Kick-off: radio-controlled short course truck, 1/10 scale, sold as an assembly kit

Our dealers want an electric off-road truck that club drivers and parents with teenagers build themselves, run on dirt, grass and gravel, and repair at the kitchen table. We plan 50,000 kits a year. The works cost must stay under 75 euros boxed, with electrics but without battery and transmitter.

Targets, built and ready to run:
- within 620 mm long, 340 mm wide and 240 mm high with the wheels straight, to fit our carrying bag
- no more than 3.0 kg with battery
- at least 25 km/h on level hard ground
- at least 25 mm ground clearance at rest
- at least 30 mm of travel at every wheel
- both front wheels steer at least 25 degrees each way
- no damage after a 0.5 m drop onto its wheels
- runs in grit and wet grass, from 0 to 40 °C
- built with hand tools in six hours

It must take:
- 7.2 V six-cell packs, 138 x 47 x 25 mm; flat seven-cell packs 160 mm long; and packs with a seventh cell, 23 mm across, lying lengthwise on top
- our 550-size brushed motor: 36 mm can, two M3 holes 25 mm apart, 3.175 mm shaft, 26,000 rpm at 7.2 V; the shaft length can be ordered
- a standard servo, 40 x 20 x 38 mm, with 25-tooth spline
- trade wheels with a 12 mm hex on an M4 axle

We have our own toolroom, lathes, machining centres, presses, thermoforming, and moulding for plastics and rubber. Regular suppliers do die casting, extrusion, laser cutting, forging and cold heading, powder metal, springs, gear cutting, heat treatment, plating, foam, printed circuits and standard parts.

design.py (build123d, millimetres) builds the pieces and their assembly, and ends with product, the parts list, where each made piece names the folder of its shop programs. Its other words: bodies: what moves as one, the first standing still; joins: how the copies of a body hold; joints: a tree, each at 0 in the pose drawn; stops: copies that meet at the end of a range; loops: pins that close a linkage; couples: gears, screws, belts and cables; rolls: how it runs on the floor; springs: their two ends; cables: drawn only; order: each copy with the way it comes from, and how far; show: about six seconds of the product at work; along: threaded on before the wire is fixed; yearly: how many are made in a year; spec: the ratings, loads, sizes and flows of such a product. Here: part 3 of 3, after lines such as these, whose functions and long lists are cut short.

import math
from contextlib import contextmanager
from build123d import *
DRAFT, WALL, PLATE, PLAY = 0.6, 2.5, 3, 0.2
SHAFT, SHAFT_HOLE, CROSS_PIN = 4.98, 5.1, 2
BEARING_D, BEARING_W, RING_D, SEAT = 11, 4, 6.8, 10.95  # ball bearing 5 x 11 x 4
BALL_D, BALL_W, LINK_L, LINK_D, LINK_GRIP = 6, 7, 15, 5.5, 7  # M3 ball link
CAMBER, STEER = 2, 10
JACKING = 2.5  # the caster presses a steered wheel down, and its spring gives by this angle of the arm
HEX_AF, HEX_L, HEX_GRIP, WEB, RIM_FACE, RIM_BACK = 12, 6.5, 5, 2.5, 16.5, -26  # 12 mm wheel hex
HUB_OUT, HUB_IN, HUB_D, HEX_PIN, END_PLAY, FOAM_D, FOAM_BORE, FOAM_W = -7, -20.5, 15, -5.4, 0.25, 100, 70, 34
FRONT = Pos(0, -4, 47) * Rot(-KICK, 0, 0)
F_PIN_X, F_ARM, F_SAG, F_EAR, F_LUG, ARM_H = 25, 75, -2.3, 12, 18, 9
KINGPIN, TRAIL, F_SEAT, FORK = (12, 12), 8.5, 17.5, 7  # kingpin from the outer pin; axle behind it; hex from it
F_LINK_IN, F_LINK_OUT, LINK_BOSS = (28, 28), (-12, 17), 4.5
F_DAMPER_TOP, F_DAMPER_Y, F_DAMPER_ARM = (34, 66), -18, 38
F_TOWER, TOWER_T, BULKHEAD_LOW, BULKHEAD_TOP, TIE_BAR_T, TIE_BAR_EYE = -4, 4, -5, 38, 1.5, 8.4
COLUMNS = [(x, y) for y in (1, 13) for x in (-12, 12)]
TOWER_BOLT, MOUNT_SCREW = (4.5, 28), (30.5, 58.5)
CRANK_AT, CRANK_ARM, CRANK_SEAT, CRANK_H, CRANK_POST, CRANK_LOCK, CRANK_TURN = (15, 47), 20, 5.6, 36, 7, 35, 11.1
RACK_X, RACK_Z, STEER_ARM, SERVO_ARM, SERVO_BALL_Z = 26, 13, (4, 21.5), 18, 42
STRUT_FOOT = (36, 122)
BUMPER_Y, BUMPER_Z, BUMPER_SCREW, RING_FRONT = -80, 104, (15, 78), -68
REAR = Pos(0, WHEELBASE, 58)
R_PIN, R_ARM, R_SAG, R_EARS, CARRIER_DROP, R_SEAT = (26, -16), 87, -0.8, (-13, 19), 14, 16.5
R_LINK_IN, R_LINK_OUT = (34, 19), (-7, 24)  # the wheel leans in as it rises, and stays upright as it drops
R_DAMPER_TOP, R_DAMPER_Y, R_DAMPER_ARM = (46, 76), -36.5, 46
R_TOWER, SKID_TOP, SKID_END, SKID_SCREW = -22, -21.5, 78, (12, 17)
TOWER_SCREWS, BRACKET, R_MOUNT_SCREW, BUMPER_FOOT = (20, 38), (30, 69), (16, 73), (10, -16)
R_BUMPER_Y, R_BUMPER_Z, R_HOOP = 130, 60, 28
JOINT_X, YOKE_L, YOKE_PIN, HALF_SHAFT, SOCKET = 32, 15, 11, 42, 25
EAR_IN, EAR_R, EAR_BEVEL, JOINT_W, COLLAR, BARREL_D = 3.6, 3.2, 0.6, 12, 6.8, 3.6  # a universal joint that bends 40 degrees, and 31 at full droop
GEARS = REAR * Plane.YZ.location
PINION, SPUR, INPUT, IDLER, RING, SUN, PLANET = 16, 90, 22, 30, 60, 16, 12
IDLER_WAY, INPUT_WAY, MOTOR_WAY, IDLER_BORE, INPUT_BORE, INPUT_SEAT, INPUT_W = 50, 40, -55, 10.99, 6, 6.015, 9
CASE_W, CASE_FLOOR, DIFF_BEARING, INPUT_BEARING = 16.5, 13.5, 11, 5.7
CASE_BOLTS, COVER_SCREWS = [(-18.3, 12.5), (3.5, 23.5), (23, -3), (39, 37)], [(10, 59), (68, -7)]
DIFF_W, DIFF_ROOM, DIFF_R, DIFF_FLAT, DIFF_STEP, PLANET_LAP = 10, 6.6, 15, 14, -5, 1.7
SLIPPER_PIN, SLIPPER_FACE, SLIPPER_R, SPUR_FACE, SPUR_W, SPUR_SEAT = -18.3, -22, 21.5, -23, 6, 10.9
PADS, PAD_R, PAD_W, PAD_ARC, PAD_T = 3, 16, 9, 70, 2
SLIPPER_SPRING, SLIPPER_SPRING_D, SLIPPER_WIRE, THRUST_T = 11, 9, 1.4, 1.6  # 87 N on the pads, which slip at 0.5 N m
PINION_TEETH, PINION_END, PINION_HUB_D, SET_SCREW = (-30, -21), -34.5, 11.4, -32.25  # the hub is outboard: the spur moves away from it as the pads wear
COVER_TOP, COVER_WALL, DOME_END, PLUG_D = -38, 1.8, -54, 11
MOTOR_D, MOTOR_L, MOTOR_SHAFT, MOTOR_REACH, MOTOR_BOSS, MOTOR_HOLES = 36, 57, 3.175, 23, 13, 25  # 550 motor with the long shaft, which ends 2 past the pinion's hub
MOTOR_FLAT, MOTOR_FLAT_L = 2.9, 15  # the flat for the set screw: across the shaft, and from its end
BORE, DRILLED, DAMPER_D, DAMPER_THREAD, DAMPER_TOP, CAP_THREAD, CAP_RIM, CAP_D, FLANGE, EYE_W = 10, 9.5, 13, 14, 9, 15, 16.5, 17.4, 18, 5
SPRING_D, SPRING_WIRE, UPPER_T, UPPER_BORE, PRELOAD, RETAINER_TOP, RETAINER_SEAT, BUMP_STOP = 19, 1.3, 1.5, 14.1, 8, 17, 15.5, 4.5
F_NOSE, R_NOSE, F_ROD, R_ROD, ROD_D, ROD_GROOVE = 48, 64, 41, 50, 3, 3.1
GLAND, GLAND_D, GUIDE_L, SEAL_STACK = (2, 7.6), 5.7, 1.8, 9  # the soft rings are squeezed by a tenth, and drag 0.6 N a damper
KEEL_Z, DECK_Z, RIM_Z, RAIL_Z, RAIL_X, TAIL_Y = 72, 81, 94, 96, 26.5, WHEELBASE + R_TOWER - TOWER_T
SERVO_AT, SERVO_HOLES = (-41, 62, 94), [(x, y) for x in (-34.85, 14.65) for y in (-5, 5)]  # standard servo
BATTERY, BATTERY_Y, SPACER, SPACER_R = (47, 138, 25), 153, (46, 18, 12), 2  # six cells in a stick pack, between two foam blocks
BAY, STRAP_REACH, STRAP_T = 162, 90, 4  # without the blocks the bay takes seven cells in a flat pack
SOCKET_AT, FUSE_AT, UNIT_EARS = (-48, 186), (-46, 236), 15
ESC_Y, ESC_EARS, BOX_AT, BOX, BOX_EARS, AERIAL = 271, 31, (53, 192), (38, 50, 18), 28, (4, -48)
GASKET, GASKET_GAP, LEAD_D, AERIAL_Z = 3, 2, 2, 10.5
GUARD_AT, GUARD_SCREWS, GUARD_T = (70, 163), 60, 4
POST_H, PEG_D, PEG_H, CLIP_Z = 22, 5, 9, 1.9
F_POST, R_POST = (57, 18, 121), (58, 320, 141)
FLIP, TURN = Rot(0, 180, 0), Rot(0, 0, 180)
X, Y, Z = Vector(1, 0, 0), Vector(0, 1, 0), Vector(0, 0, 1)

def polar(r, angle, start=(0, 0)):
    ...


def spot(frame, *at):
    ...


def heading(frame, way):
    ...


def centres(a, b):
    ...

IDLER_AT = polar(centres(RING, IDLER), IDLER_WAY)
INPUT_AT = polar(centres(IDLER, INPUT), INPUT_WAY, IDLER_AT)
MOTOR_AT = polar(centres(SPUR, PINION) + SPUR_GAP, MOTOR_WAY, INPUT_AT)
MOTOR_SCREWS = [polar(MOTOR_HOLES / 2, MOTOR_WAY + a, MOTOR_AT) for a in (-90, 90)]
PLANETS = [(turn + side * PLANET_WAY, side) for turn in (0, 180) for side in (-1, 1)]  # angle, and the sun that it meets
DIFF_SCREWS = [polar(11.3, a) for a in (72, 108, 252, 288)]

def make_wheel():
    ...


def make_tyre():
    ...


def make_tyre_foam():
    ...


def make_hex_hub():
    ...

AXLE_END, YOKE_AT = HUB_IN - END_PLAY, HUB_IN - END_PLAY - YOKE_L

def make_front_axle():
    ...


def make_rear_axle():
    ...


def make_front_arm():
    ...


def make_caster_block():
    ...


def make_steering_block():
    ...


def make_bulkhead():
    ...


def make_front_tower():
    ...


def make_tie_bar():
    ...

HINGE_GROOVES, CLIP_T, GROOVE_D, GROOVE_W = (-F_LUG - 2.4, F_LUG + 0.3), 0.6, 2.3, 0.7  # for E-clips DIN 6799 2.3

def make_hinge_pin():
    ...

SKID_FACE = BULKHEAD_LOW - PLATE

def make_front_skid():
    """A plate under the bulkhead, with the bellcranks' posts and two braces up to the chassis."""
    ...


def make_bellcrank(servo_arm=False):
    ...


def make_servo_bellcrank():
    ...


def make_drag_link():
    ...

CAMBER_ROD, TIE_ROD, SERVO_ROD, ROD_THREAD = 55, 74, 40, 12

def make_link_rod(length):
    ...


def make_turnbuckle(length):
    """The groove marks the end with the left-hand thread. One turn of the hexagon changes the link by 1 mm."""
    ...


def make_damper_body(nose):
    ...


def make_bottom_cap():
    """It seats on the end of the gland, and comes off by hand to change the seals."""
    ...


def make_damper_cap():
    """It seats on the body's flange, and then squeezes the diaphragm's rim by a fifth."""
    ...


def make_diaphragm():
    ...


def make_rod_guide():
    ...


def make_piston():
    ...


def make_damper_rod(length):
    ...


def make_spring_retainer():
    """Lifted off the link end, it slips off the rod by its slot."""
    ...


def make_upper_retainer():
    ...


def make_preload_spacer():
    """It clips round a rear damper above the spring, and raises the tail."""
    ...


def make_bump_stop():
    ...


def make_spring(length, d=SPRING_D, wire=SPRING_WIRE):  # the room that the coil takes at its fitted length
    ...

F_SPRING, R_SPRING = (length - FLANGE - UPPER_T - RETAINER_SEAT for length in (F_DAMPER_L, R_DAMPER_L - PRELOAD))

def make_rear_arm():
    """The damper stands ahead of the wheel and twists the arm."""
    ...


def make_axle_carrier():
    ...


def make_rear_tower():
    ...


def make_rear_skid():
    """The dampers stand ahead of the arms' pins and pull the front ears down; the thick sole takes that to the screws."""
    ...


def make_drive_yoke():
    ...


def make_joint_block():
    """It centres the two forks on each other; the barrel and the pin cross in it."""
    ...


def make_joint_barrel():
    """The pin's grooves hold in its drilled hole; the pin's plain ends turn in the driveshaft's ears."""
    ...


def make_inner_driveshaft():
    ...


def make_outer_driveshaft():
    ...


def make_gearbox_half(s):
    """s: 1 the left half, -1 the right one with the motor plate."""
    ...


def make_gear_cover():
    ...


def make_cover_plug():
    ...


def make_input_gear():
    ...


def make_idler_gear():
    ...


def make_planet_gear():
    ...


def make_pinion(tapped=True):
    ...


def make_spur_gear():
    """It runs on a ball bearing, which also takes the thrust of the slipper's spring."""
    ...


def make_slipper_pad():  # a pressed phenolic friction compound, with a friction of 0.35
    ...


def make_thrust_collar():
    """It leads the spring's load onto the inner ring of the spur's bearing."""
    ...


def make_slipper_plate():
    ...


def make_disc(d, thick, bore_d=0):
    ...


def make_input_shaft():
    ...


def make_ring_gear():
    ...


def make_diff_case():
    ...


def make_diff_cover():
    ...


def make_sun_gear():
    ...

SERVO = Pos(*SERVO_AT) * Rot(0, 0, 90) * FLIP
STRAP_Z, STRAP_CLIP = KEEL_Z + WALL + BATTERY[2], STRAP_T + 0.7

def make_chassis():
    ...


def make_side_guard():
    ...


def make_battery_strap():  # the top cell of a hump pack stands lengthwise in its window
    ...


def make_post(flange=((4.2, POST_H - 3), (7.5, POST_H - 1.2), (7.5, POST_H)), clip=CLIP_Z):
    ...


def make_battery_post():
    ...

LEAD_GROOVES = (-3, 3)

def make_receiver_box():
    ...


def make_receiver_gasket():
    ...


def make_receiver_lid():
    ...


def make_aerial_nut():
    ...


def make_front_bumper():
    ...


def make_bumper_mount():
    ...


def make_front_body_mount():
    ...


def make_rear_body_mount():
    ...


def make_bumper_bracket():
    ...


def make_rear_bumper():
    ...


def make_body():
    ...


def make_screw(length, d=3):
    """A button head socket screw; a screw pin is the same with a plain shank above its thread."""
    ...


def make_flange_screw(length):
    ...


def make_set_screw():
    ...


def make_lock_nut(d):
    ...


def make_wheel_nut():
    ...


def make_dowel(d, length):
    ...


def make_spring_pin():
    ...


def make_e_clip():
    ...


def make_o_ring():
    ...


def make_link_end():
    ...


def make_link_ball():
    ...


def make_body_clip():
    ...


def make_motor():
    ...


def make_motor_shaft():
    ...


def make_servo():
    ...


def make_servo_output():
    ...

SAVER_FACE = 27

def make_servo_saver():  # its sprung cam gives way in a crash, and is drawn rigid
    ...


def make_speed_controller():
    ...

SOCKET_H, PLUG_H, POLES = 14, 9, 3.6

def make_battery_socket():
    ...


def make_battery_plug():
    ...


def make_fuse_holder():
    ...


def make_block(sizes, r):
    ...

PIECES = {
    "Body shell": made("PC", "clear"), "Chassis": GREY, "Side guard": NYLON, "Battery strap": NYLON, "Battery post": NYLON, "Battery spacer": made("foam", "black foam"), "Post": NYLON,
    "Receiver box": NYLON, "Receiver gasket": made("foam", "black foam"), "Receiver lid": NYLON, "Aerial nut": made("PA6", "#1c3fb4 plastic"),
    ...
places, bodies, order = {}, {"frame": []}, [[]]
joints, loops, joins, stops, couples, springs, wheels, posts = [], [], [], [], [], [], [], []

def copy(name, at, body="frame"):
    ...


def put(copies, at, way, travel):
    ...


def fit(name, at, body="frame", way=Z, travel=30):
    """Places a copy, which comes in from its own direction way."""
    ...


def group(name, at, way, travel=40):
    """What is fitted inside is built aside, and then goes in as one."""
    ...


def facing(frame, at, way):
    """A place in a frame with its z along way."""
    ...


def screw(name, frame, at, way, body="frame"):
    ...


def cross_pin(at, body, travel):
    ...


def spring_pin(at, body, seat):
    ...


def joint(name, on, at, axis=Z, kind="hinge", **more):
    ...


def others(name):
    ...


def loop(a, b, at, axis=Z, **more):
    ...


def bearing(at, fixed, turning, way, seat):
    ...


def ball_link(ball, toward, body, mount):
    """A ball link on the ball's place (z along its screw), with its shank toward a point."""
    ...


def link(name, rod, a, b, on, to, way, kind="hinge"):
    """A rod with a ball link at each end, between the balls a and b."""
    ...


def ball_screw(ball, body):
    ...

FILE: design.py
def swing(frame, s, pin, angle):
    """The frame of an arm on side s, turned up about its inner pin."""
    return frame * Pos(s * pin[0], 0, pin[1]) * Rot(0, -s * angle, 0)

def arm_angle(pin, lever_arm, top, length):
    """The arm's angle at which the damper has this length."""
    span = math.dist(pin, top)
    return math.degrees(math.atan2(top[1] - pin[1], top[0] - pin[0]) - math.acos((span ** 2 + lever_arm ** 2 - length ** 2) / (2 * span * lever_arm)))


def damper(corner, end, top, ball, nose, rod, way):
    """A coil-over damper from the tower's pin to the ball on the arm; gives the copies that meet at droop and at bump."""
    outer, inner, length, rear = f"{corner} damper", f"{corner} damper rod", (ball.position - top.position).length, end == "Rear"
    along = (ball.position - top.position).normalized()
    down = Plane(top.position, x_dir=heading(top, Z).cross(along), z_dir=along).location
    up, head, floor, seat = down * Pos(0, 0, length) * FLIP, length - LINK_L + LINK_GRIP - rod, nose - SEAL_STACK, FLANGE + PRELOAD * rear + UPPER_T
    gland = down * Pos(0, 0, floor + sum(GLAND) / 2)
    with group(outer, top, way, 60):
        tube = fit(f"{end} damper body", down, outer)
        fit("O-ring", gland * Pos(0, 0, -1.85), outer)
        fit("Rod guide", gland * Pos(0, 0, -GUIDE_L / 2), outer)
        fit("O-ring", gland * Pos(0, 0, 1.85), outer)
        cap = fit("Bottom cap", down * Pos(0, 0, floor), outer)
        with group(inner, down, -Z, nose + 25):
            shaft = fit(f"{end} damper rod", down * Pos(0, 0, head), inner)
            fit("Piston", down * Pos(0, 0, head + 1), inner, Z, rod)
            clip = fit("E-clip", down * Pos(0, 0, head + ROD_GROOVE + 0.05), inner, -X, 10)
        fit("Diaphragm", down, outer, -Z, 10)  # the body is filled with silicone oil first, which is left out
        fit("Damper cap", down, outer, -Z, 10)
        buffer = [fit("Bump stop", up * Pos(0, 0, RETAINER_TOP), inner, -Z, 20)] if rear else []
        joins.extend([stop, shaft, "press"] for stop in buffer)
        fit("Upper retainer", down * Pos(0, 0, seat - UPPER_T), outer, Z, length)
        if rear:
            joins.append([fit("Preload spacer", down * Pos(0, 0, FLANGE), outer, -X, 20), tube, "snap"])
        coil = fit(f"{end} spring", down * Pos(0, 0, seat), outer, Z, length)
        retainer = fit("Spring retainer", up, inner, -Z, 20)  # by its slot it can also go on last, while the spring is held back
        ball_link(ball, top.position, inner, f"{corner} arm")
    screw("Screw pin 3x14", top, (0, 0, EYE_W / 2 + PLAY), Z)
    joint(outer, "frame", top)
    joint(inner, outer, down, kind="slide")
    loop(inner, f"{corner} arm", ball)  # the lower eye is a ball that swings in one plane
    springs.append({"copy": coil, "from": [outer, spot(down, 0, 0, seat)], "to": [inner, spot(up, 0, 0, RETAINER_SEAT)]})
    return (length + floor - head - ROD_GROOVE - 0.05 - CLIP_T, [clip, tube]), (nose + RETAINER_TOP + BUMP_STOP * rear, [*(buffer or [retainer]), cap])


def suspend(corner, at, limits, pin, lever_arm, top, sag, s):
    """The arm's hinge, whose range the damper ends."""
    # The ground's load moves it up against the damper's spring; it drops below ride height when the truck leaves the floor
    ends = [round(arm_angle(pin, lever_arm, top, length) - sag, 2) for length, _ in limits]
    joints.insert(0, {"name": f"{corner} arm", "type": "hinge", "on": "frame", "moves": f"{corner} arm", "at": at.position, "axis": heading(at, Y * -s), "range": ends,
                      "lifted": True, "holds_by": "load", "after": others(f"{corner} arm")})
    stops.extend({"joint": f"{corner} arm", "at": angle, "between": pair} for angle, (_, pair) in zip(ends, limits))


def hub(corner, seat, upright, block, axle):
    """Bearings, axle, cross pin and hex in a steering block or carrier."""
    wheel = f"{corner} wheel"
    bearing(seat * Pos(0, 0, HUB_IN), upright, wheel, -Z, block)
    bearing(seat * Pos(0, 0, HUB_OUT - BEARING_W), upright, wheel, Z, block)
    axle()
    cross_pin(facing(seat, (0, 0, HEX_PIN), X), wheel, 14)
    fit("Hex hub", seat, wheel, Z, 20)
    wheels.append([wheel, seat])


def body_mount(name, frame, post, way):
    with group(name.lower(), frame, way):
        fit(name, frame)
        for s in (1, -1):
            posts.append(fit("Post", Pos(s * post[0], *post[1:])))
            screw("Flange screw M3x14", TRUCK, (s * post[0], post[1], post[2] - 4), -Z)


def half_shaft(name, at, barrel, body):
    """Half a driveshaft, joined to its yoke by a block, a barrel and a pin through both."""
    fit("Joint block", barrel, f"{body} cross", Y, 14)
    seat = fit("Joint barrel", barrel, f"{body} cross", Z, 14)
    fit(name, at, body, Z, 15)
    joins.append([fit("Grooved pin", facing(at, (0, -JOINT_W / 2, 0), Y), f"{body} cross", Z, JOINT_W + 2), seat, "press"])


def meshed(phase, count, other, way):
    """The angle of a gear that meshes with one at this phase, and lies from it along way."""
    return way + 180 + 180 / other - (phase - way) * count / other


def mesh(follower, driver, teeth_follower, teeth_driver, copies):
    couples.append({"follows": follower, "drive": driver, "ratio": -teeth_driver / teeth_follower, "between": copies})


SIDES, TRUCK = (("left", 1), ("right", -1)), Location()
STRAP_POSTS = [Pos(0, BATTERY_Y + s * STRAP_REACH, STRAP_Z - POST_H) for side, s in SIDES]
fit("Chassis", TRUCK)
for post in STRAP_POSTS:
    posts.append(fit("Battery post", post * Rot(0, 0, 90)))
    screw("Screw M3x14", TRUCK, (0, post.position.Y, KEEL_Z), -Z)

# Servo
put([copy("Servo", SERVO), copy("Servo output", SERVO * Rot(0, 0, -CRANK_TURN), "servo")], SERVO, -Z, 30)
for at in SERVO_HOLES:
    screw("Flange screw M3x10", SERVO, (*at, 0), -Z)
SAVER = SERVO * Rot(0, 0, -CRANK_TURN)
fit("Servo saver", SAVER, "servo", Z, 20)
screw("Machine screw M3x6, thread lock", SAVER, (0, 0, 17.4), Z, "servo")
joint("servo", "frame", SERVO, -Z)

# Front end
with group("bulkhead", FRONT, -Y, 50):
    fit("Bulkhead", FRONT)
    fit("Front tower", FRONT, way=-Y)
    fit("Bumper mount", TRUCK, way=-Y)
    for side, s in SIDES:
        washer = facing(FRONT, (s * TOWER_BOLT[0], F_TOWER - TOWER_T - PLATE, TOWER_BOLT[1]), -Y)
        fit("Washer M3", washer, travel=10)
        screw("Machine screw M3x16", washer, (0, 0, 0.5), Z)
        fit("Lock nut M3", FRONT * Pos(s * TOWER_BOLT[0], F_TOWER + PLATE, TOWER_BOLT[1]) * Rot(-90, 0, 90), travel=25)
for at in COLUMNS:
    screw("Flange screw M3x14", FRONT, (*at, BULKHEAD_TOP + WALL), Z)
body_mount("Front body mount", FRONT, F_POST, Z)
for side, s in SIDES:
    screw("Screw M3x10", FRONT, (s * MOUNT_SCREW[0], F_TOWER - TOWER_T, MOUNT_SCREW[1]), -Y)
    corner, arm = f"front {side}", swing(FRONT, s, (F_PIN_X, 0), F_SAG)
    top, ball = facing(FRONT, (s * F_DAMPER_TOP[0], F_DAMPER_Y, F_DAMPER_TOP[1]), -Y), facing(arm, (s * F_DAMPER_ARM, F_DAMPER_Y, 0), -Y)
    limits = damper(corner, "Front", top, ball, F_NOSE, F_ROD, Z)
    fit("Front arm", arm * Rot(0, 90 - 90 * s, 0), f"{corner} arm", Z * -s)
    screw("Screw M3x18", ball, (0, 0, 7), Z, f"{corner} arm")
    suspend(corner, arm, limits, (F_PIN_X, 0), F_DAMPER_ARM, F_DAMPER_TOP, F_SAG, s)
fit("Tie bar", FRONT * Pos(0, -F_LUG - PLAY, 0) * Rot(90, 0, 0), travel=15)
steering = []

for side, s in SIDES:
    corner, arm = f"front {side}", swing(FRONT, s, (F_PIN_X, 0), F_SAG)
    pin = FRONT * Pos(s * F_PIN_X, 0, 0) * Rot(-90, 0, 0)
    fit("Hinge pin", pin, way=Z, travel=50)
    for z in HINGE_GROOVES:
        fit("E-clip", pin * Pos(0, 0, z + 0.05) * Rot(0, 0, 90), way=-X, travel=8)
    outer = arm * Pos(s * F_ARM, -TRAIL, 0) * Rot(0, s * (F_SAG - CAMBER), 0)
    kingpin = outer * Pos(s * KINGPIN[0], 0, KINGPIN[1])
    steered = kingpin * Rot(0, 0, -STEER) * Pos(0, TRAIL, 0)
    knuckle = steered * Rot(0, 90 - 90 * s, 0)
    seat = knuckle * Pos(F_SEAT, 0, 0) * Rot(0, 90, 10)
    with group(f"{corner} hub", arm, X * s):
        block = fit("Steering block", knuckle, f"{corner} steering")
        hub(corner, seat, f"{corner} steering", block, lambda: fit("Front axle", seat, f"{corner} wheel", -Z, 35))
        fit("Caster block", kingpin * Rot(0, 0, 90 - 90 * s), f"{corner} caster", -X)
        screw("Screw pin 3x26", kingpin, (0, 0, -HUB_D / 2 - 4), -Z, f"{corner} caster")
    screw("Screw pin 3x26", outer, (0, -12, 0), -Y, f"{corner} arm")
    joint(f"{corner} caster", f"{corner} arm", outer, Y)
    joint(f"{corner} steering", f"{corner} caster", kingpin)
    joint(f"{corner} wheel", f"{corner} steering", seat, Z * s)
    balls = facing(FRONT, (s * F_LINK_IN[0], F_TOWER + BALL_W / 2, F_LINK_IN[1]), Y), facing(kingpin, (s * F_LINK_OUT[0], LINK_BOSS + BALL_W / 2, F_LINK_OUT[1]), Y)
    link(f"{corner} camber link", "Camber rod", *balls, "frame", f"{corner} caster", Z)
    ball_screw(balls[0], "frame")
    ball_screw(balls[1], f"{corner} caster")
    steering.append(steered * Pos(s * STEER_ARM[0], STEER_ARM[1] - TRAIL, 4 + BALL_W / 2))

CRANKS = [FRONT * Pos(s * CRANK_AT[0], CRANK_AT[1], 0) * Rot(0, 0, CRANK_TURN) for side, s in SIDES]
RACK = CRANKS[0] * Pos(0, -CRANK_ARM, RACK_Z + PLATE) * Rot(0, 0, -CRANK_TURN) * Pos(-CRANK_AT[0], 0, 0)
rack_balls = [RACK * Pos(s * RACK_X, 0, BALL_W / 2) for side, s in SIDES]
servo_balls = CRANKS[0] * Pos(0, SERVO_ARM, SERVO_BALL_Z), SAVER * Pos(-SERVO_ARM, 0, SAVER_FACE + BALL_W / 2)
with group("steering", FRONT, Y, 60):
    skid = fit("Front skid", FRONT)
    cranks = [fit(name, at, f"{side} bellcrank", Z, CRANK_H) for name, at, (side, s) in zip(("Servo bellcrank", "Bellcrank"), CRANKS, SIDES)]
    fit("Drag link", RACK, "drag link", -Y, 20)
    for at, (side, s) in zip(CRANKS, SIDES):
        screw("Flange screw M3x10", at, (0, 0, CRANK_H + PLAY), Z)
        screw("Screw pin 3x10", at, (0, -CRANK_ARM, RACK_Z + PLATE + PLAY), Z, f"{side} bellcrank")
    joint("left bellcrank", "frame", CRANKS[0], range=[-CRANK_LOCK - CRANK_TURN, CRANK_LOCK - CRANK_TURN], after=others("left bellcrank"))
    joint("right bellcrank", "frame", CRANKS[1])
    joint("drag link", "left bellcrank", CRANKS[0] * Pos(0, -CRANK_ARM, RACK_Z))
    loop("drag link", "right bellcrank", CRANKS[1] * Pos(0, -CRANK_ARM, RACK_Z))
    for inner, outer, (side, s) in zip(rack_balls, steering, SIDES):
        link(f"{side} tie rod", "Tie rod", inner, outer, "drag link", f"front {side} steering", Z, "ball")
        ball_screw(inner, "drag link")
    link("servo link", "Servo rod", *servo_balls, "left bellcrank", "servo", Z, "ball")
    ball_screw(servo_balls[0], "left bellcrank")
stops += [{"joint": "left bellcrank", "at": s * CRANK_LOCK - CRANK_TURN, "between": [crank, skid]} for crank, (side, s) in zip(cranks, SIDES)]
ball_screw(servo_balls[1], "servo")
for outer, (side, s) in zip(steering, SIDES):
    ball_screw(outer, f"front {side} steering")
    screw("Flange screw M3x10", TRUCK, (s * STRUT_FOOT[0], STRUT_FOOT[1], DECK_Z - PLATE), -Z)
fit("Front bumper", TRUCK, way=-Y, travel=60)
for at in COLUMNS:
    screw("Flange screw M3x14", FRONT, (*at, SKID_FACE - PLATE * (at[1] < 6)), -Z)
for side, s in SIDES:
    screw("Screw M3x10", TRUCK, (s * BUMPER_SCREW[0], RING_FRONT - PLATE, BUMPER_SCREW[1]), -Y)

# Rear tower with its links
fit("Rear tower", REAR, way=Y)
carriers, camber_balls = [], []
for side, s in SIDES:
    outer = swing(REAR, s, R_PIN, R_SAG) * Pos(s * R_ARM, 0, 0) * Rot(0, s * (R_SAG - CAMBER), 0)
    carriers.append(outer * Pos(0, 0, CARRIER_DROP))
    camber_balls.append(facing(carriers[-1], (s * R_LINK_OUT[0], -LINK_BOSS - BALL_W / 2, R_LINK_OUT[1]), -Y))
    inner = facing(REAR, (s * R_LINK_IN[0], -LINK_BOSS - BALL_W / 2, R_LINK_IN[1]), Y)
    link(f"rear {side} camber link", "Camber rod", inner, camber_balls[-1], "frame", f"rear {side} carrier", Z)
    ball_screw(inner, "frame")

# Gearbox
idler_phase = meshed(0, RING, IDLER, IDLER_WAY)
input_phase = meshed(idler_phase, IDLER, INPUT, INPUT_WAY)
IDLER_AXIS, INPUT_AXIS = GEARS * Pos(*IDLER_AT) * Rot(0, 0, idler_phase), GEARS * Pos(*INPUT_AT) * Rot(0, 0, input_phase)
MOTOR_AXIS = GEARS * Pos(*MOTOR_AT) * Rot(0, 0, meshed(input_phase, SPUR, PINION, MOTOR_WAY))
MOTOR_FACE = GEARS * Pos(*MOTOR_AT, -CASE_FLOOR) * Rot(0, 0, MOTOR_WAY + 90) * FLIP
first = PLANETS[1][0]
planet_phase = {1: meshed(0, SUN, PLANET, first)}
planet_phase[-1] = meshed(planet_phase[1], PLANET, PLANET, -90)
right_sun = meshed(planet_phase[-1], PLANET, SUN, 180 - first)
OUTPUTS = GEARS, GEARS * Rot(0, 0, right_sun) * FLIP
drives = []
for output, carrier, (side, s) in zip(OUTPUTS, carriers, SIDES):
    inner = output * Pos(0, 0, JOINT_X)
    centre, axle_way = spot(carrier, s * (R_SEAT + YOKE_AT), 0, 0), heading(carrier, X * s)
    along = (centre - inner.position).normalized()
    pin_way = heading(inner, Y).cross(along).normalized()  # both cross pins of a driveshaft lie this way
    seat = Plane(spot(carrier, s * R_SEAT, 0, 0), x_dir=pin_way.cross(axle_way).cross(axle_way), z_dir=axle_way).location
    forks = [Plane(at, x_dir=pin_way.cross(way), z_dir=way).location for at, way in ((inner.position, along), (centre, -along))]
    barrels = [Plane(at.position, x_dir=pin_way.cross(heading(at, Y)), z_dir=heading(at, Y)).location for at in (inner, seat * Pos(0, 0, YOKE_AT))]
    drives.append((seat, forks, barrels))
with group("gearbox", REAR, Y, 60):
    right_half = fit("Right gearbox half", GEARS)
    bearing(GEARS * Pos(0, 0, -DIFF_BEARING - BEARING_W), "frame", "right output", Z, right_half)
    bearing(INPUT_AXIS * Pos(0, 0, -INPUT_BEARING - BEARING_W), "frame", "input", Z, right_half)
    with group("differential", GEARS, Z, 50):
        fit("Differential case", GEARS, "differential")
        ring = fit("Ring gear", GEARS, "differential")
        suns = {-1: fit("Sun gear", OUTPUTS[1], "right output", -Z, 40)}
        fit("Centre pin", GEARS * Pos(0, 0, -4), "right output")  # it floats in both sun gears
        planets = []
        for k, (angle, s) in enumerate(PLANETS):
            at = GEARS * Pos(*polar(centres(SUN, PLANET), angle))
            fit("Planet pin", at * Pos(0, 0, -8), "differential")
            planets.append(fit("Planet gear", at * Rot(0, 0, planet_phase[s]) * Rot(90 - 90 * s, 0, 0), f"planet {k + 1}", Z * s))
            joint(f"planet {k + 1}", "differential", at)
        suns[1] = fit("Sun gear", OUTPUTS[0], "left output")
        fit("Differential cover", GEARS, "differential")  # the gears are greased first, and the grease is left out
        for at in DIFF_SCREWS:
            screw("Screw M2.5x10", GEARS, (*at, DIFF_W), Z, "differential")
    fit("Idler pin", IDLER_AXIS * Pos(0, 0, -12))
    with group("idler", GEARS, Z):
        idler = fit("Idler gear", IDLER_AXIS, "idler")
        bearing(IDLER_AXIS, "idler", "frame", Z, idler)
        bearing(IDLER_AXIS * Pos(0, 0, -BEARING_W), "idler", "frame", -Z, idler)
    with group("input", GEARS, Z, 65):
        shaft = fit("Input shaft", INPUT_AXIS, "input")
        input_gear = fit("Input gear", INPUT_AXIS, "input")
    with group("left half", GEARS, Z):
        left_half = fit("Left gearbox half", GEARS)
        bearing(GEARS * Pos(0, 0, DIFF_BEARING), "frame", "left output", -Z, left_half)
        bearing(INPUT_AXIS * Pos(0, 0, INPUT_BEARING), "frame", "input", -Z, left_half)
    for at in CASE_BOLTS:
        screw("Screw M3x25", GEARS, (*at, CASE_W), Z)
    put([copy("Motor", MOTOR_FACE), copy("Motor shaft", MOTOR_AXIS * Pos(0, 0, -CASE_FLOOR) * Rot(180, 0, 0), "motor")], GEARS, Z, 40)
    for at in MOTOR_SCREWS:
        washer = facing(GEARS, (*at, -CASE_W), -Z)
        fit("Washer M3", washer)
        screw("Machine screw M3x8, thread lock", washer, (0, 0, 0.5), Z)
    cross_pin(facing(INPUT_AXIS, (0, 0, SLIPPER_PIN), X), "input", 10)
    fit("Slipper plate", INPUT_AXIS, "input", -Z)
    for k in range(PADS):
        fit("Slipper pad", INPUT_AXIS * Pos(0, 0, SLIPPER_FACE - PAD_T) * Rot(0, 0, 360 / PADS * k), "input", -Z)
    spur = fit("Spur gear", INPUT_AXIS, "input", -Z)  # it turns with the shaft until its pads slip on the plate
    stack = INPUT_AXIS * Pos(0, 0, SPUR_FACE - SPUR_W) * FLIP
    bearing(stack * Pos(0, 0, -BEARING_W), "input", "input", Z, spur)
    fit("Thrust collar", stack, "input")
    fit("Slipper spring", stack * Pos(0, 0, THRUST_T), "input")
    fit("Washer M4", stack * Pos(0, 0, THRUST_T + SLIPPER_SPRING), "input")
    fit("Lock nut M4", stack * Pos(0, 0, THRUST_T + SLIPPER_SPRING + 0.8), "input")
    pinion = fit("Pinion", MOTOR_AXIS, "motor", -Z)
    fit("Set screw, thread lock", facing(MOTOR_AXIS, (MOTOR_FLAT - MOTOR_SHAFT / 2 + 4, 0, SET_SCREW), X), "motor", Z, 5)
    for at, (seat, forks, barrels), (side, s) in zip(OUTPUTS, drives, SIDES):
        with group(f"{side} inner shaft", at, Z, 15):
            yoke = fit("Drive yoke", at * Pos(0, 0, JOINT_X) * Rot(0, 0, 90) * FLIP, f"{side} output")
            half_shaft("Inner driveshaft", forks[0], barrels[0], f"{side} inner shaft")
        spring_pin(facing(at, (0, 0, JOINT_X - YOKE_PIN), X * -s), f"{side} output", yoke)
    cover = fit("Gear cover", GEARS, way=-Z, travel=40)
    joins.append([fit("Cover plug", GEARS * Pos(*INPUT_AT, DOME_END), way=-Z, travel=10), cover, "snap"])
    for at in COVER_SCREWS:
        screw("Screw M3x10", GEARS, (*at, -CASE_W - WALL), -Z)
for side, s in SIDES:
    for z in TOWER_SCREWS:
        screw("Screw M3x14", REAR, (s * SKID_SCREW[0], R_TOWER - TOWER_T - PLATE, z), -Y)
joins.append([input_gear, shaft, "press"])
joint("motor", "frame", MOTOR_AXIS, after=others("motor"))
for name, at in (("input", INPUT_AXIS), ("idler", IDLER_AXIS), ("differential", GEARS)):
    joint(name, "frame", at)
joint("left output", "differential", GEARS, after=others("left output"))
joint("right output", "differential", GEARS)
mesh("input", "motor", SPUR, PINION, [spur, pinion])
mesh("idler", "input", IDLER, INPUT, [idler, input_gear])
mesh("differential", "idler", RING, IDLER, [ring, idler])
for k in (0, 2):
    mesh(f"planet {k + 2}", "left output", PLANET, SUN, [planets[k + 1], suns[1]])
    mesh(f"planet {k + 1}", f"planet {k + 2}", PLANET, PLANET, [planets[k], planets[k + 1]])
mesh("right output", "planet 1", SUN, PLANET, [suns[-1], planets[0]])

# Rear suspension and driveshafts
with group("rear arms", REAR, -Z):
    fit("Rear skid", REAR)
    for side, s in SIDES:
        arm = swing(REAR, s, R_PIN, R_SAG)
        fit("Rear arm", arm * Rot(0, 90 - 90 * s, 0), f"rear {side} arm", X)
        screw("Screw pin 3x44", arm, (0, R_EARS[1] + 6, 0), Y, f"rear {side} arm")
for (seat, forks, barrels), carrier, outer_ball, (side, s) in zip(drives, carriers, camber_balls, SIDES):
    corner, arm = f"rear {side}", swing(REAR, s, R_PIN, R_SAG)
    for y in (SKID_SCREW[1], -SKID_SCREW[1]):
        screw("Screw M3x10", REAR, (s * SKID_SCREW[0], y, SKID_TOP - PLATE), -Z)

    def axle():
        with group(f"{corner} axle", seat, -Z, 35):
            yoke = fit("Drive yoke", seat * Pos(0, 0, YOKE_AT) * Rot(0, 0, 90), f"{corner} wheel")
            fit("Rear axle", seat, f"{corner} wheel", Z, 15)
            spring_pin(facing(seat, (0, 0, YOKE_AT + YOKE_PIN), X), f"{corner} wheel", yoke)
            half_shaft("Outer driveshaft", forks[1], barrels[1], f"{side} outer shaft")

    with group(f"{corner} hub", forks[0], Z, 45):
        block = fit("Axle carrier", carrier * Rot(0, 0, 90 - 90 * s), f"{corner} carrier")
        hub(corner, seat, f"{corner} carrier", block, axle)
    screw("Screw pin 3x26", carrier, (0, 12, -CARRIER_DROP), Y, f"{corner} arm")
    ball_screw(outer_ball, f"{corner} carrier")
    joint(f"{corner} carrier", f"{corner} arm", carrier * Pos(0, 0, -CARRIER_DROP), Y)
    joint(f"{corner} wheel", f"{corner} carrier", seat, Z * s)
    joint(f"{side} inner shaft cross", f"{side} output", barrels[0])
    joint(f"{side} inner shaft", f"{side} inner shaft cross", forks[0], Y)
    joint(f"{side} outer shaft", f"{side} inner shaft", forks[0], kind="slide")
    joint(f"{side} outer shaft cross", f"{side} outer shaft", forks[1], Y)
    for ear in (5, -5):
        loop(f"{side} outer shaft cross", f"{corner} wheel", barrels[1] * Pos(0, 0, ear))
    top, ball = facing(REAR, (s * R_DAMPER_TOP[0], R_DAMPER_Y, R_DAMPER_TOP[1]), -Y), facing(arm, (s * R_DAMPER_ARM, R_DAMPER_Y, 0), -Y)
    limits = damper(corner, "Rear", top, ball, R_NOSE, R_ROD, heading(top.inverse(), X * s))
    ball_screw(ball, f"{corner} arm")
    suspend(corner, arm, limits, R_PIN, R_DAMPER_ARM, R_DAMPER_TOP, R_SAG, s)

# Rear body mount and bumper
body_mount("Rear body mount", REAR, R_POST, Y)
for side, s in SIDES:
    screw("Screw M3x10", REAR, (s * R_MOUNT_SCREW[0], R_TOWER + PLATE, R_MOUNT_SCREW[1]), Y)
fit("Bumper bracket", REAR * Pos(0, 0, BRACKET[1]), way=Y)
fit("Rear bumper", REAR, way=Y)
for side, s in SIDES:
    screw("Screw M3x10", REAR, (s * BRACKET[0], R_TOWER - TOWER_T, BRACKET[1]), -Y)
    screw("Screw M3x10", REAR, (s * BRACKET[0], R_BUMPER_Y, BRACKET[1]), Y)
    screw("Screw M3x10", REAR, (s * BUMPER_FOOT[0], SKID_END + 3.5, BUMPER_FOOT[1]), Y)

# Electrics, battery and guards
ESC, RADIO = Pos(0, ESC_Y, RAIL_Z), Pos(*BOX_AT, DECK_Z + WALL)
fit("Speed controller", ESC)
with group("radio", RADIO, Z):
    box = fit("Receiver box", RADIO)
    fit("Aerial nut", RADIO * Pos(*AERIAL, AERIAL_Z))
    screw("Screw M3x10", RADIO, (*AERIAL, AERIAL_Z - PLATE), -Z)
joins.append([fit("Receiver", RADIO * Pos(0, 0, 2)), box, "glue"])  # it sticks on by its foam tape
fit("Receiver gasket", RADIO * Pos(0, 0, BOX[2] + (GASKET_GAP - GASKET) / 2))
fit("Receiver lid", RADIO * Pos(0, 0, BOX[2] + GASKET_GAP))
INLET, FUSE = (Pos(*at, DECK_Z + WALL + 6) * Rot(0, 0, 90) for at in (SOCKET_AT, FUSE_AT))
fit("Fuse holder", FUSE)
put([copy("Battery socket", INLET), copy("Battery plug", INLET * Pos(0, 0, SOCKET_H))], INLET, Z, 30)  # the plug is on the battery's leads, and pulls out by hand
for side, s in SIDES:
    for unit, reach in ((ESC, ESC_EARS), (INLET, UNIT_EARS), (FUSE, UNIT_EARS)):
        screw("Screw M3x10", unit, (s * reach, 0, PLATE), Z)
    screw("Screw M3x10", RADIO, (0, s * BOX_EARS, -WALL), -Z)
    screw("Screw M3x10", RADIO, (0, s * BOX_EARS, BOX[2] + GASKET_GAP + WALL), Z)
    guard = Pos(s * GUARD_AT[0], GUARD_AT[1], DECK_Z) * Rot(0, 0, 90 - 90 * s)
    fit("Side guard", guard, way=-Z)
    for k in (1, -1):
        screw("Screw M3x10", guard, (0, k * GUARD_SCREWS, -GUARD_T), -Z)
fit("Battery", Pos(0, BATTERY_Y, KEEL_Z + WALL), travel=40)
for side, s in SIDES:
    joins.append([fit("Battery spacer", Pos(0, BATTERY_Y + s * BAY / 2, KEEL_Z + WALL + SPACER[1] / 2) * Rot(90 * s, 0, 0), way=Y * s), "Chassis-1", "rests"])
fit("Battery strap", Pos(0, BATTERY_Y, STRAP_Z))
for at, post in zip(STRAP_POSTS, posts):
    joins.append([fit("Body clip", at * Pos(0, 0, POST_H + STRAP_CLIP), way=-X, travel=14), post, "clamp"])  # a clip springs over its post, and pulls off by hand

# Wheels and body
for entry in wheels:
    name, seat = entry
    with group(name, seat, Z, 50):
        rim = fit("Wheel", seat * TURN, name)
        with group(f"{name} tyre", seat, Z, 50):  # the foam is folded into the tyre, and that is stretched over the rim
            entry[1] = fit("Tyre", seat, name)
            fit("Tyre foam", seat, name, -Z, 45)
    fit("Wheel nut", seat * Pos(0, 0, WEB), name)
    joins.append([entry[1], rim, "glue"])
fit("Body shell", TRUCK, travel=120)

for post, at, turn in zip(posts[2:], places["Post"], (90, 90, -90, -90)):  # clips keep the shell on its posts
    joins.append([fit("Body clip", at * Pos(0, 0, POST_H + CLIP_Z) * Rot(0, 0, turn), way=-X, travel=14), post, "clamp"])


def lead(d, finish, *through):
    return {"d": d, "finish": finish, "through": [["frame", at, way] for at, way in through]}


# Battery, plug, socket, fuse in the plus lead, controller, motor; the controller feeds the receiver, and that the servo
cables = [lead(3.2, "red rubber", (spot(INLET, POLES, 4.5, 5), -X), ((-59, 203, 96), Y), (spot(FUSE, -6, 6.5, 8), X)),
          lead(3.2, "red rubber", (spot(FUSE, 6, 6.5, 8), -X), ((-56, 254, 102), (0.6, 0.8, 0)), (spot(ESC, -25, -4, 10), X)),
          lead(3.2, "black rubber", (spot(INLET, -POLES, -4.5, 5), X), ((-33, 200, 96), Y), ((-33, 245, 102), Y), (spot(ESC, -25, -10, 10), X))]
for k, colour in ((1, "red rubber"), (-1, "black rubber")):
    cables.append(lead(3.2, colour, ((-17 + 3 * k, BATTERY_Y + BATTERY[1] / 2, 95), Y), ((-21 + 2 * k, 239 + 2 * k, 102), Z), ((-26 + 2 * k, 230, 120 - 2 * k), (-0.4, -0.8, 0.4)),
                       ((-38, 200 - POLES * k, 127 - 2 * k), (-0.5, -0.8, 0)), (spot(INLET, POLES * k, 0, SOCKET_H + PLUG_H), -Z)))
    cables.append(lead(3.2, colour, (spot(ESC, -25, 7 + 3 * k, 10), -X), (spot(ESC, -27 - 4 * k, 16, 36 + 2 * k), (0.5, 0.6, 0.5)), (spot(REAR, 3 * k, -24, 57), Y),
                       (spot(REAR, 36, 14, 44 + 3 * k), (0.6, 0.6, -0.3)), (spot(MOTOR_FACE, 12 * k, 0, -MOTOR_L - 6), -X)))
to_receiver = lambda y: [(spot(RADIO, -BOX[0] / 2 - 1, y, BOX[2]), X), (spot(RADIO, -BOX[0] / 2 + 4, y, BOX[2]), X), (spot(RADIO, -10, y, 14), -Z)]
cables.append(lead(LEAD_D, "black rubber", (spot(ESC, 25, -10, 8), X), ((29, 230, 102), -Y), *to_receiver(LEAD_GROOVES[1])))
cables.append(lead(LEAD_D, "red rubber", (spot(SERVO, 10.1, 0, -22.7), heading(SERVO, X)), ((-28, 45, 116), X), ((0, 75, 114), (0.6, 0.8, 0)), ((29, 130, 103), Y), *to_receiver(LEAD_GROOVES[0])))


def placed(name, piece):
    return [at * piece for at in places[name]]


if __name__ == "__main__":
    assembly = Compound(children=[
        *placed("Body shell", make_body()),  # Body shell
        *placed("Chassis", make_chassis()),  # Chassis
        *placed("Side guard", make_side_guard()),  # Side guard
        *placed("Battery strap", make_battery_strap()),  # Battery strap
        *placed("Battery post", make_battery_post()),  # Battery post
        *placed("Battery spacer", make_block(SPACER, SPACER_R)),  # Battery spacer
        *placed("Post", make_post()),  # Post
        *placed("Receiver box", make_receiver_box()),  # Receiver box
        *placed("Receiver gasket", make_receiver_gasket()),  # Receiver gasket
        *placed("Receiver lid", make_receiver_lid()),  # Receiver lid
        *placed("Aerial nut", make_aerial_nut()),  # Aerial nut
        *placed("Front bumper", make_front_bumper()),  # Front bumper
        *placed("Bumper mount", make_bumper_mount()),  # Bumper mount
        *placed("Front body mount", make_front_body_mount()),  # Front body mount
        *placed("Rear body mount", make_rear_body_mount()),  # Rear body mount
        *placed("Bumper bracket", make_bumper_bracket()),  # Bumper bracket
        *placed("Rear bumper", make_rear_bumper()),  # Rear bumper
        *placed("Bulkhead", make_bulkhead()),  # Bulkhead
        *placed("Front tower", make_front_tower()),  # Front tower
        *placed("Front skid", make_front_skid()),  # Front skid
        *placed("Tie bar", make_tie_bar()),  # Tie bar
        *placed("Hinge pin", make_hinge_pin()),  # Hinge pin
        *placed("Front arm", make_front_arm()),  # Front arm
        *placed("Caster block", make_caster_block()),  # Caster block
        *placed("Steering block", make_steering_block()),  # Steering block
        *placed("Bellcrank", make_bellcrank()),  # Bellcrank
        *placed("Servo bellcrank", make_servo_bellcrank()),  # Servo bellcrank
        *placed("Drag link", make_drag_link()),  # Drag link
        *placed("Camber rod", make_turnbuckle(CAMBER_ROD)),  # Camber rod
        *placed("Tie rod", make_turnbuckle(TIE_ROD)),  # Tie rod
        *placed("Servo rod", make_link_rod(SERVO_ROD)),  # Servo rod
        *placed("Wheel", make_wheel()),  # Wheel
        *placed("Tyre", make_tyre()),  # Tyre
        *placed("Tyre foam", make_tyre_foam()),  # Tyre foam
        *placed("Hex hub", make_hex_hub()),  # Hex hub
        *placed("Front axle", make_front_axle()),  # Front axle
        *placed("Rear axle", make_rear_axle()),  # Rear axle
        *placed("Front damper body", make_damper_body(F_NOSE)),  # Front damper body
        *placed("Rear damper body", make_damper_body(R_NOSE)),  # Rear damper body
        *placed("Damper cap", make_damper_cap()),  # Damper cap
        *placed("Bottom cap", make_bottom_cap()),  # Bottom cap
        *placed("Diaphragm", make_diaphragm()),  # Diaphragm
        *placed("Rod guide", make_rod_guide()),  # Rod guide
        *placed("Piston", make_piston()),  # Piston
        *placed("Front damper rod", make_damper_rod(F_ROD)),  # Front damper rod
        *placed("Rear damper rod", make_damper_rod(R_ROD)),  # Rear damper rod
        *placed("Spring retainer", make_spring_retainer()),  # Spring retainer
        *placed("Upper retainer", make_upper_retainer()),  # Upper retainer
        *placed("Preload spacer", make_preload_spacer()),  # Preload spacer
        *placed("Bump stop", make_bump_stop()),  # Bump stop
        *placed("Front spring", make_spring(F_SPRING)),  # Front spring
        *placed("Rear spring", make_spring(R_SPRING)),  # Rear spring
        *placed("Rear tower", make_rear_tower()),  # Rear tower
        *placed("Rear skid", make_rear_skid()),  # Rear skid
        *placed("Rear arm", make_rear_arm()),  # Rear arm
        *placed("Axle carrier", make_axle_carrier()),  # Axle carrier
        *placed("Drive yoke", make_drive_yoke()),  # Drive yoke
        *placed("Joint block", make_joint_block()),  # Joint block
        *placed("Joint barrel", make_joint_barrel()),  # Joint barrel
        *placed("Inner driveshaft", make_inner_driveshaft()),  # Inner driveshaft
        *placed("Outer driveshaft", make_outer_driveshaft()),  # Outer driveshaft
        *placed("Left gearbox half", make_gearbox_half(1)),  # Left gearbox half
        *placed("Right gearbox half", make_gearbox_half(-1)),  # Right gearbox half
        *placed("Gear cover", make_gear_cover()),  # Gear cover
        *placed("Cover plug", make_cover_plug()),  # Cover plug
        *placed("Pinion", make_pinion()),  # Pinion
        *placed("Spur gear", make_spur_gear()),  # Spur gear
        *placed("Slipper plate", make_slipper_plate()),  # Slipper plate
        *placed("Slipper pad", make_slipper_pad()),  # Slipper pad
        *placed("Thrust collar", make_thrust_collar()),  # Thrust collar
        *placed("Slipper spring", make_spring(SLIPPER_SPRING, SLIPPER_SPRING_D, SLIPPER_WIRE)),  # Slipper spring
        *placed("Input shaft", make_input_shaft()),  # Input shaft
        *placed("Input gear", make_input_gear()),  # Input gear
        *placed("Idler gear", make_idler_gear()),  # Idler gear
        *placed("Ring gear", make_ring_gear()),  # Ring gear
        *placed("Differential case", make_diff_case()),  # Differential case
        *placed("Differential cover", make_diff_cover()),  # Differential cover
        *placed("Sun gear", make_sun_gear()),  # Sun gear
        *placed("Planet gear", make_planet_gear()),  # Planet gear
        *placed("Screw M3x10", make_screw(10)),  # Screw M3x10
        *placed("Screw M3x14", make_screw(14)),  # Screw M3x14
        *placed("Screw M3x18", make_screw(18)),  # Screw M3x18
        *placed("Screw M3x25", make_screw(25)),  # Screw M3x25
        *placed("Screw M2.5x10", make_screw(10, 2.5)),  # Screw M2.5x10
        *placed("Flange screw M3x10", make_flange_screw(10)),  # Flange screw M3x10
        *placed("Flange screw M3x14", make_flange_screw(14)),  # Flange screw M3x14
        *placed("Screw pin 3x10", make_screw(10)),  # Screw pin 3x10
        *placed("Screw pin 3x14", make_screw(14)),  # Screw pin 3x14
        *placed("Screw pin 3x26", make_screw(26)),  # Screw pin 3x26
        *placed("Screw pin 3x44", make_screw(44)),  # Screw pin 3x44
        *placed("Machine screw M3x6, thread lock", make_screw(6)),  # Machine screw M3x6, thread lock
        *placed("Machine screw M3x8, thread lock", make_screw(8)),  # Machine screw M3x8, thread lock
        *placed("Machine screw M3x16", make_screw(16)),  # Machine screw M3x16
        *placed("Set screw, thread lock", make_set_screw()),  # Set screw, thread lock
        *placed("Lock nut M3", make_lock_nut(3)),  # Lock nut M3
        *placed("Lock nut M4", make_lock_nut(4)),  # Lock nut M4
        *placed("Wheel nut", make_wheel_nut()),  # Wheel nut
        *placed("Washer M3", make_disc(7, 0.5, 3.2)),  # Washer M3
        *placed("Washer M4", make_disc(9, 0.8, 4.3)),  # Washer M4
        *placed("Grooved pin", make_dowel(CROSS_PIN, JOINT_W)),  # Grooved pin
        *placed("Spring pin", make_spring_pin()),  # Spring pin
        *placed("Cross pin", make_dowel(CROSS_PIN, 10)),  # Cross pin
        *placed("Planet pin", make_dowel(2, 16)),  # Planet pin
        *placed("Centre pin", make_dowel(2.5, 8)),  # Centre pin
        *placed("Idler pin", make_dowel(5, 24)),  # Idler pin
        *placed("E-clip", make_e_clip()),  # E-clip
        *placed("O-ring", make_o_ring()),  # O-ring
        *placed("Bearing outer ring", make_disc(BEARING_D, BEARING_W, RING_D + 0.1)),  # Bearing outer ring
        *placed("Bearing inner ring", make_disc(RING_D, BEARING_W, 5)),  # Bearing inner ring
        *placed("Link end", make_link_end()),  # Link end
        *placed("Link ball", make_link_ball()),  # Link ball
        *placed("Body clip", make_body_clip()),  # Body clip
        *placed("Motor", make_motor()),  # Motor
        *placed("Motor shaft", make_motor_shaft()),  # Motor shaft
        *placed("Servo", make_servo()),  # Servo
        *placed("Servo output", make_servo_output()),  # Servo output
        *placed("Servo saver", make_servo_saver()),  # Servo saver
        *placed("Speed controller", make_speed_controller()),  # Speed controller
        *placed("Receiver", make_block((26, 36, 12), 2)),  # Receiver
        *placed("Battery", make_block(BATTERY, 3)),  # Battery
        *placed("Battery socket", make_battery_socket()),  # Battery socket
        *placed("Battery plug", make_battery_plug()),  # Battery plug
        *placed("Fuse holder", make_fuse_holder()),  # Fuse holder
    ])

product = {
    "name": "Radio-controlled short course truck",
    "yearly": 50000,
    "pieces": {name: spec if "bought" in spec else {"folder": name.lower().replace(" ", "_"), **spec} for name, spec in PIECES.items()},
    "bodies": bodies, "joins": joins, "joints": joints, "stops": stops, "loops": loops, "couples": couples, "springs": springs, "cables": cables, "order": order[0],
    "spec": {"size": [307, 552, 211], "grams": 2600, "volts": 7.2,
             "work": [{"drive": "left bellcrank", "by": "motor", "out": "front left steering", "travel": 50, "newtons": 100, "rated": 600}]},  # the servo drives the bellcrank through a 1:1 link
    "rolls": {"along": [0, -1, 0], "wheels": wheels[:3], "driven_by": "rear left wheel"},
    "show": [{"move": {**others("motor"), **move}, "seconds": seconds} for move, seconds in (
        ({"left bellcrank": -45, "front left arm": JACKING}, 1), ({"left bellcrank": 20, "front right arm": JACKING}, 1.2), ({}, 0.5), ({"front left arm": 13, "rear right arm": 13}, 0.6), ({}, 0.6))]
            + [{"move": {**others("motor"), "motor": -5400}, "seconds": 2.5, "steady": True}],
}
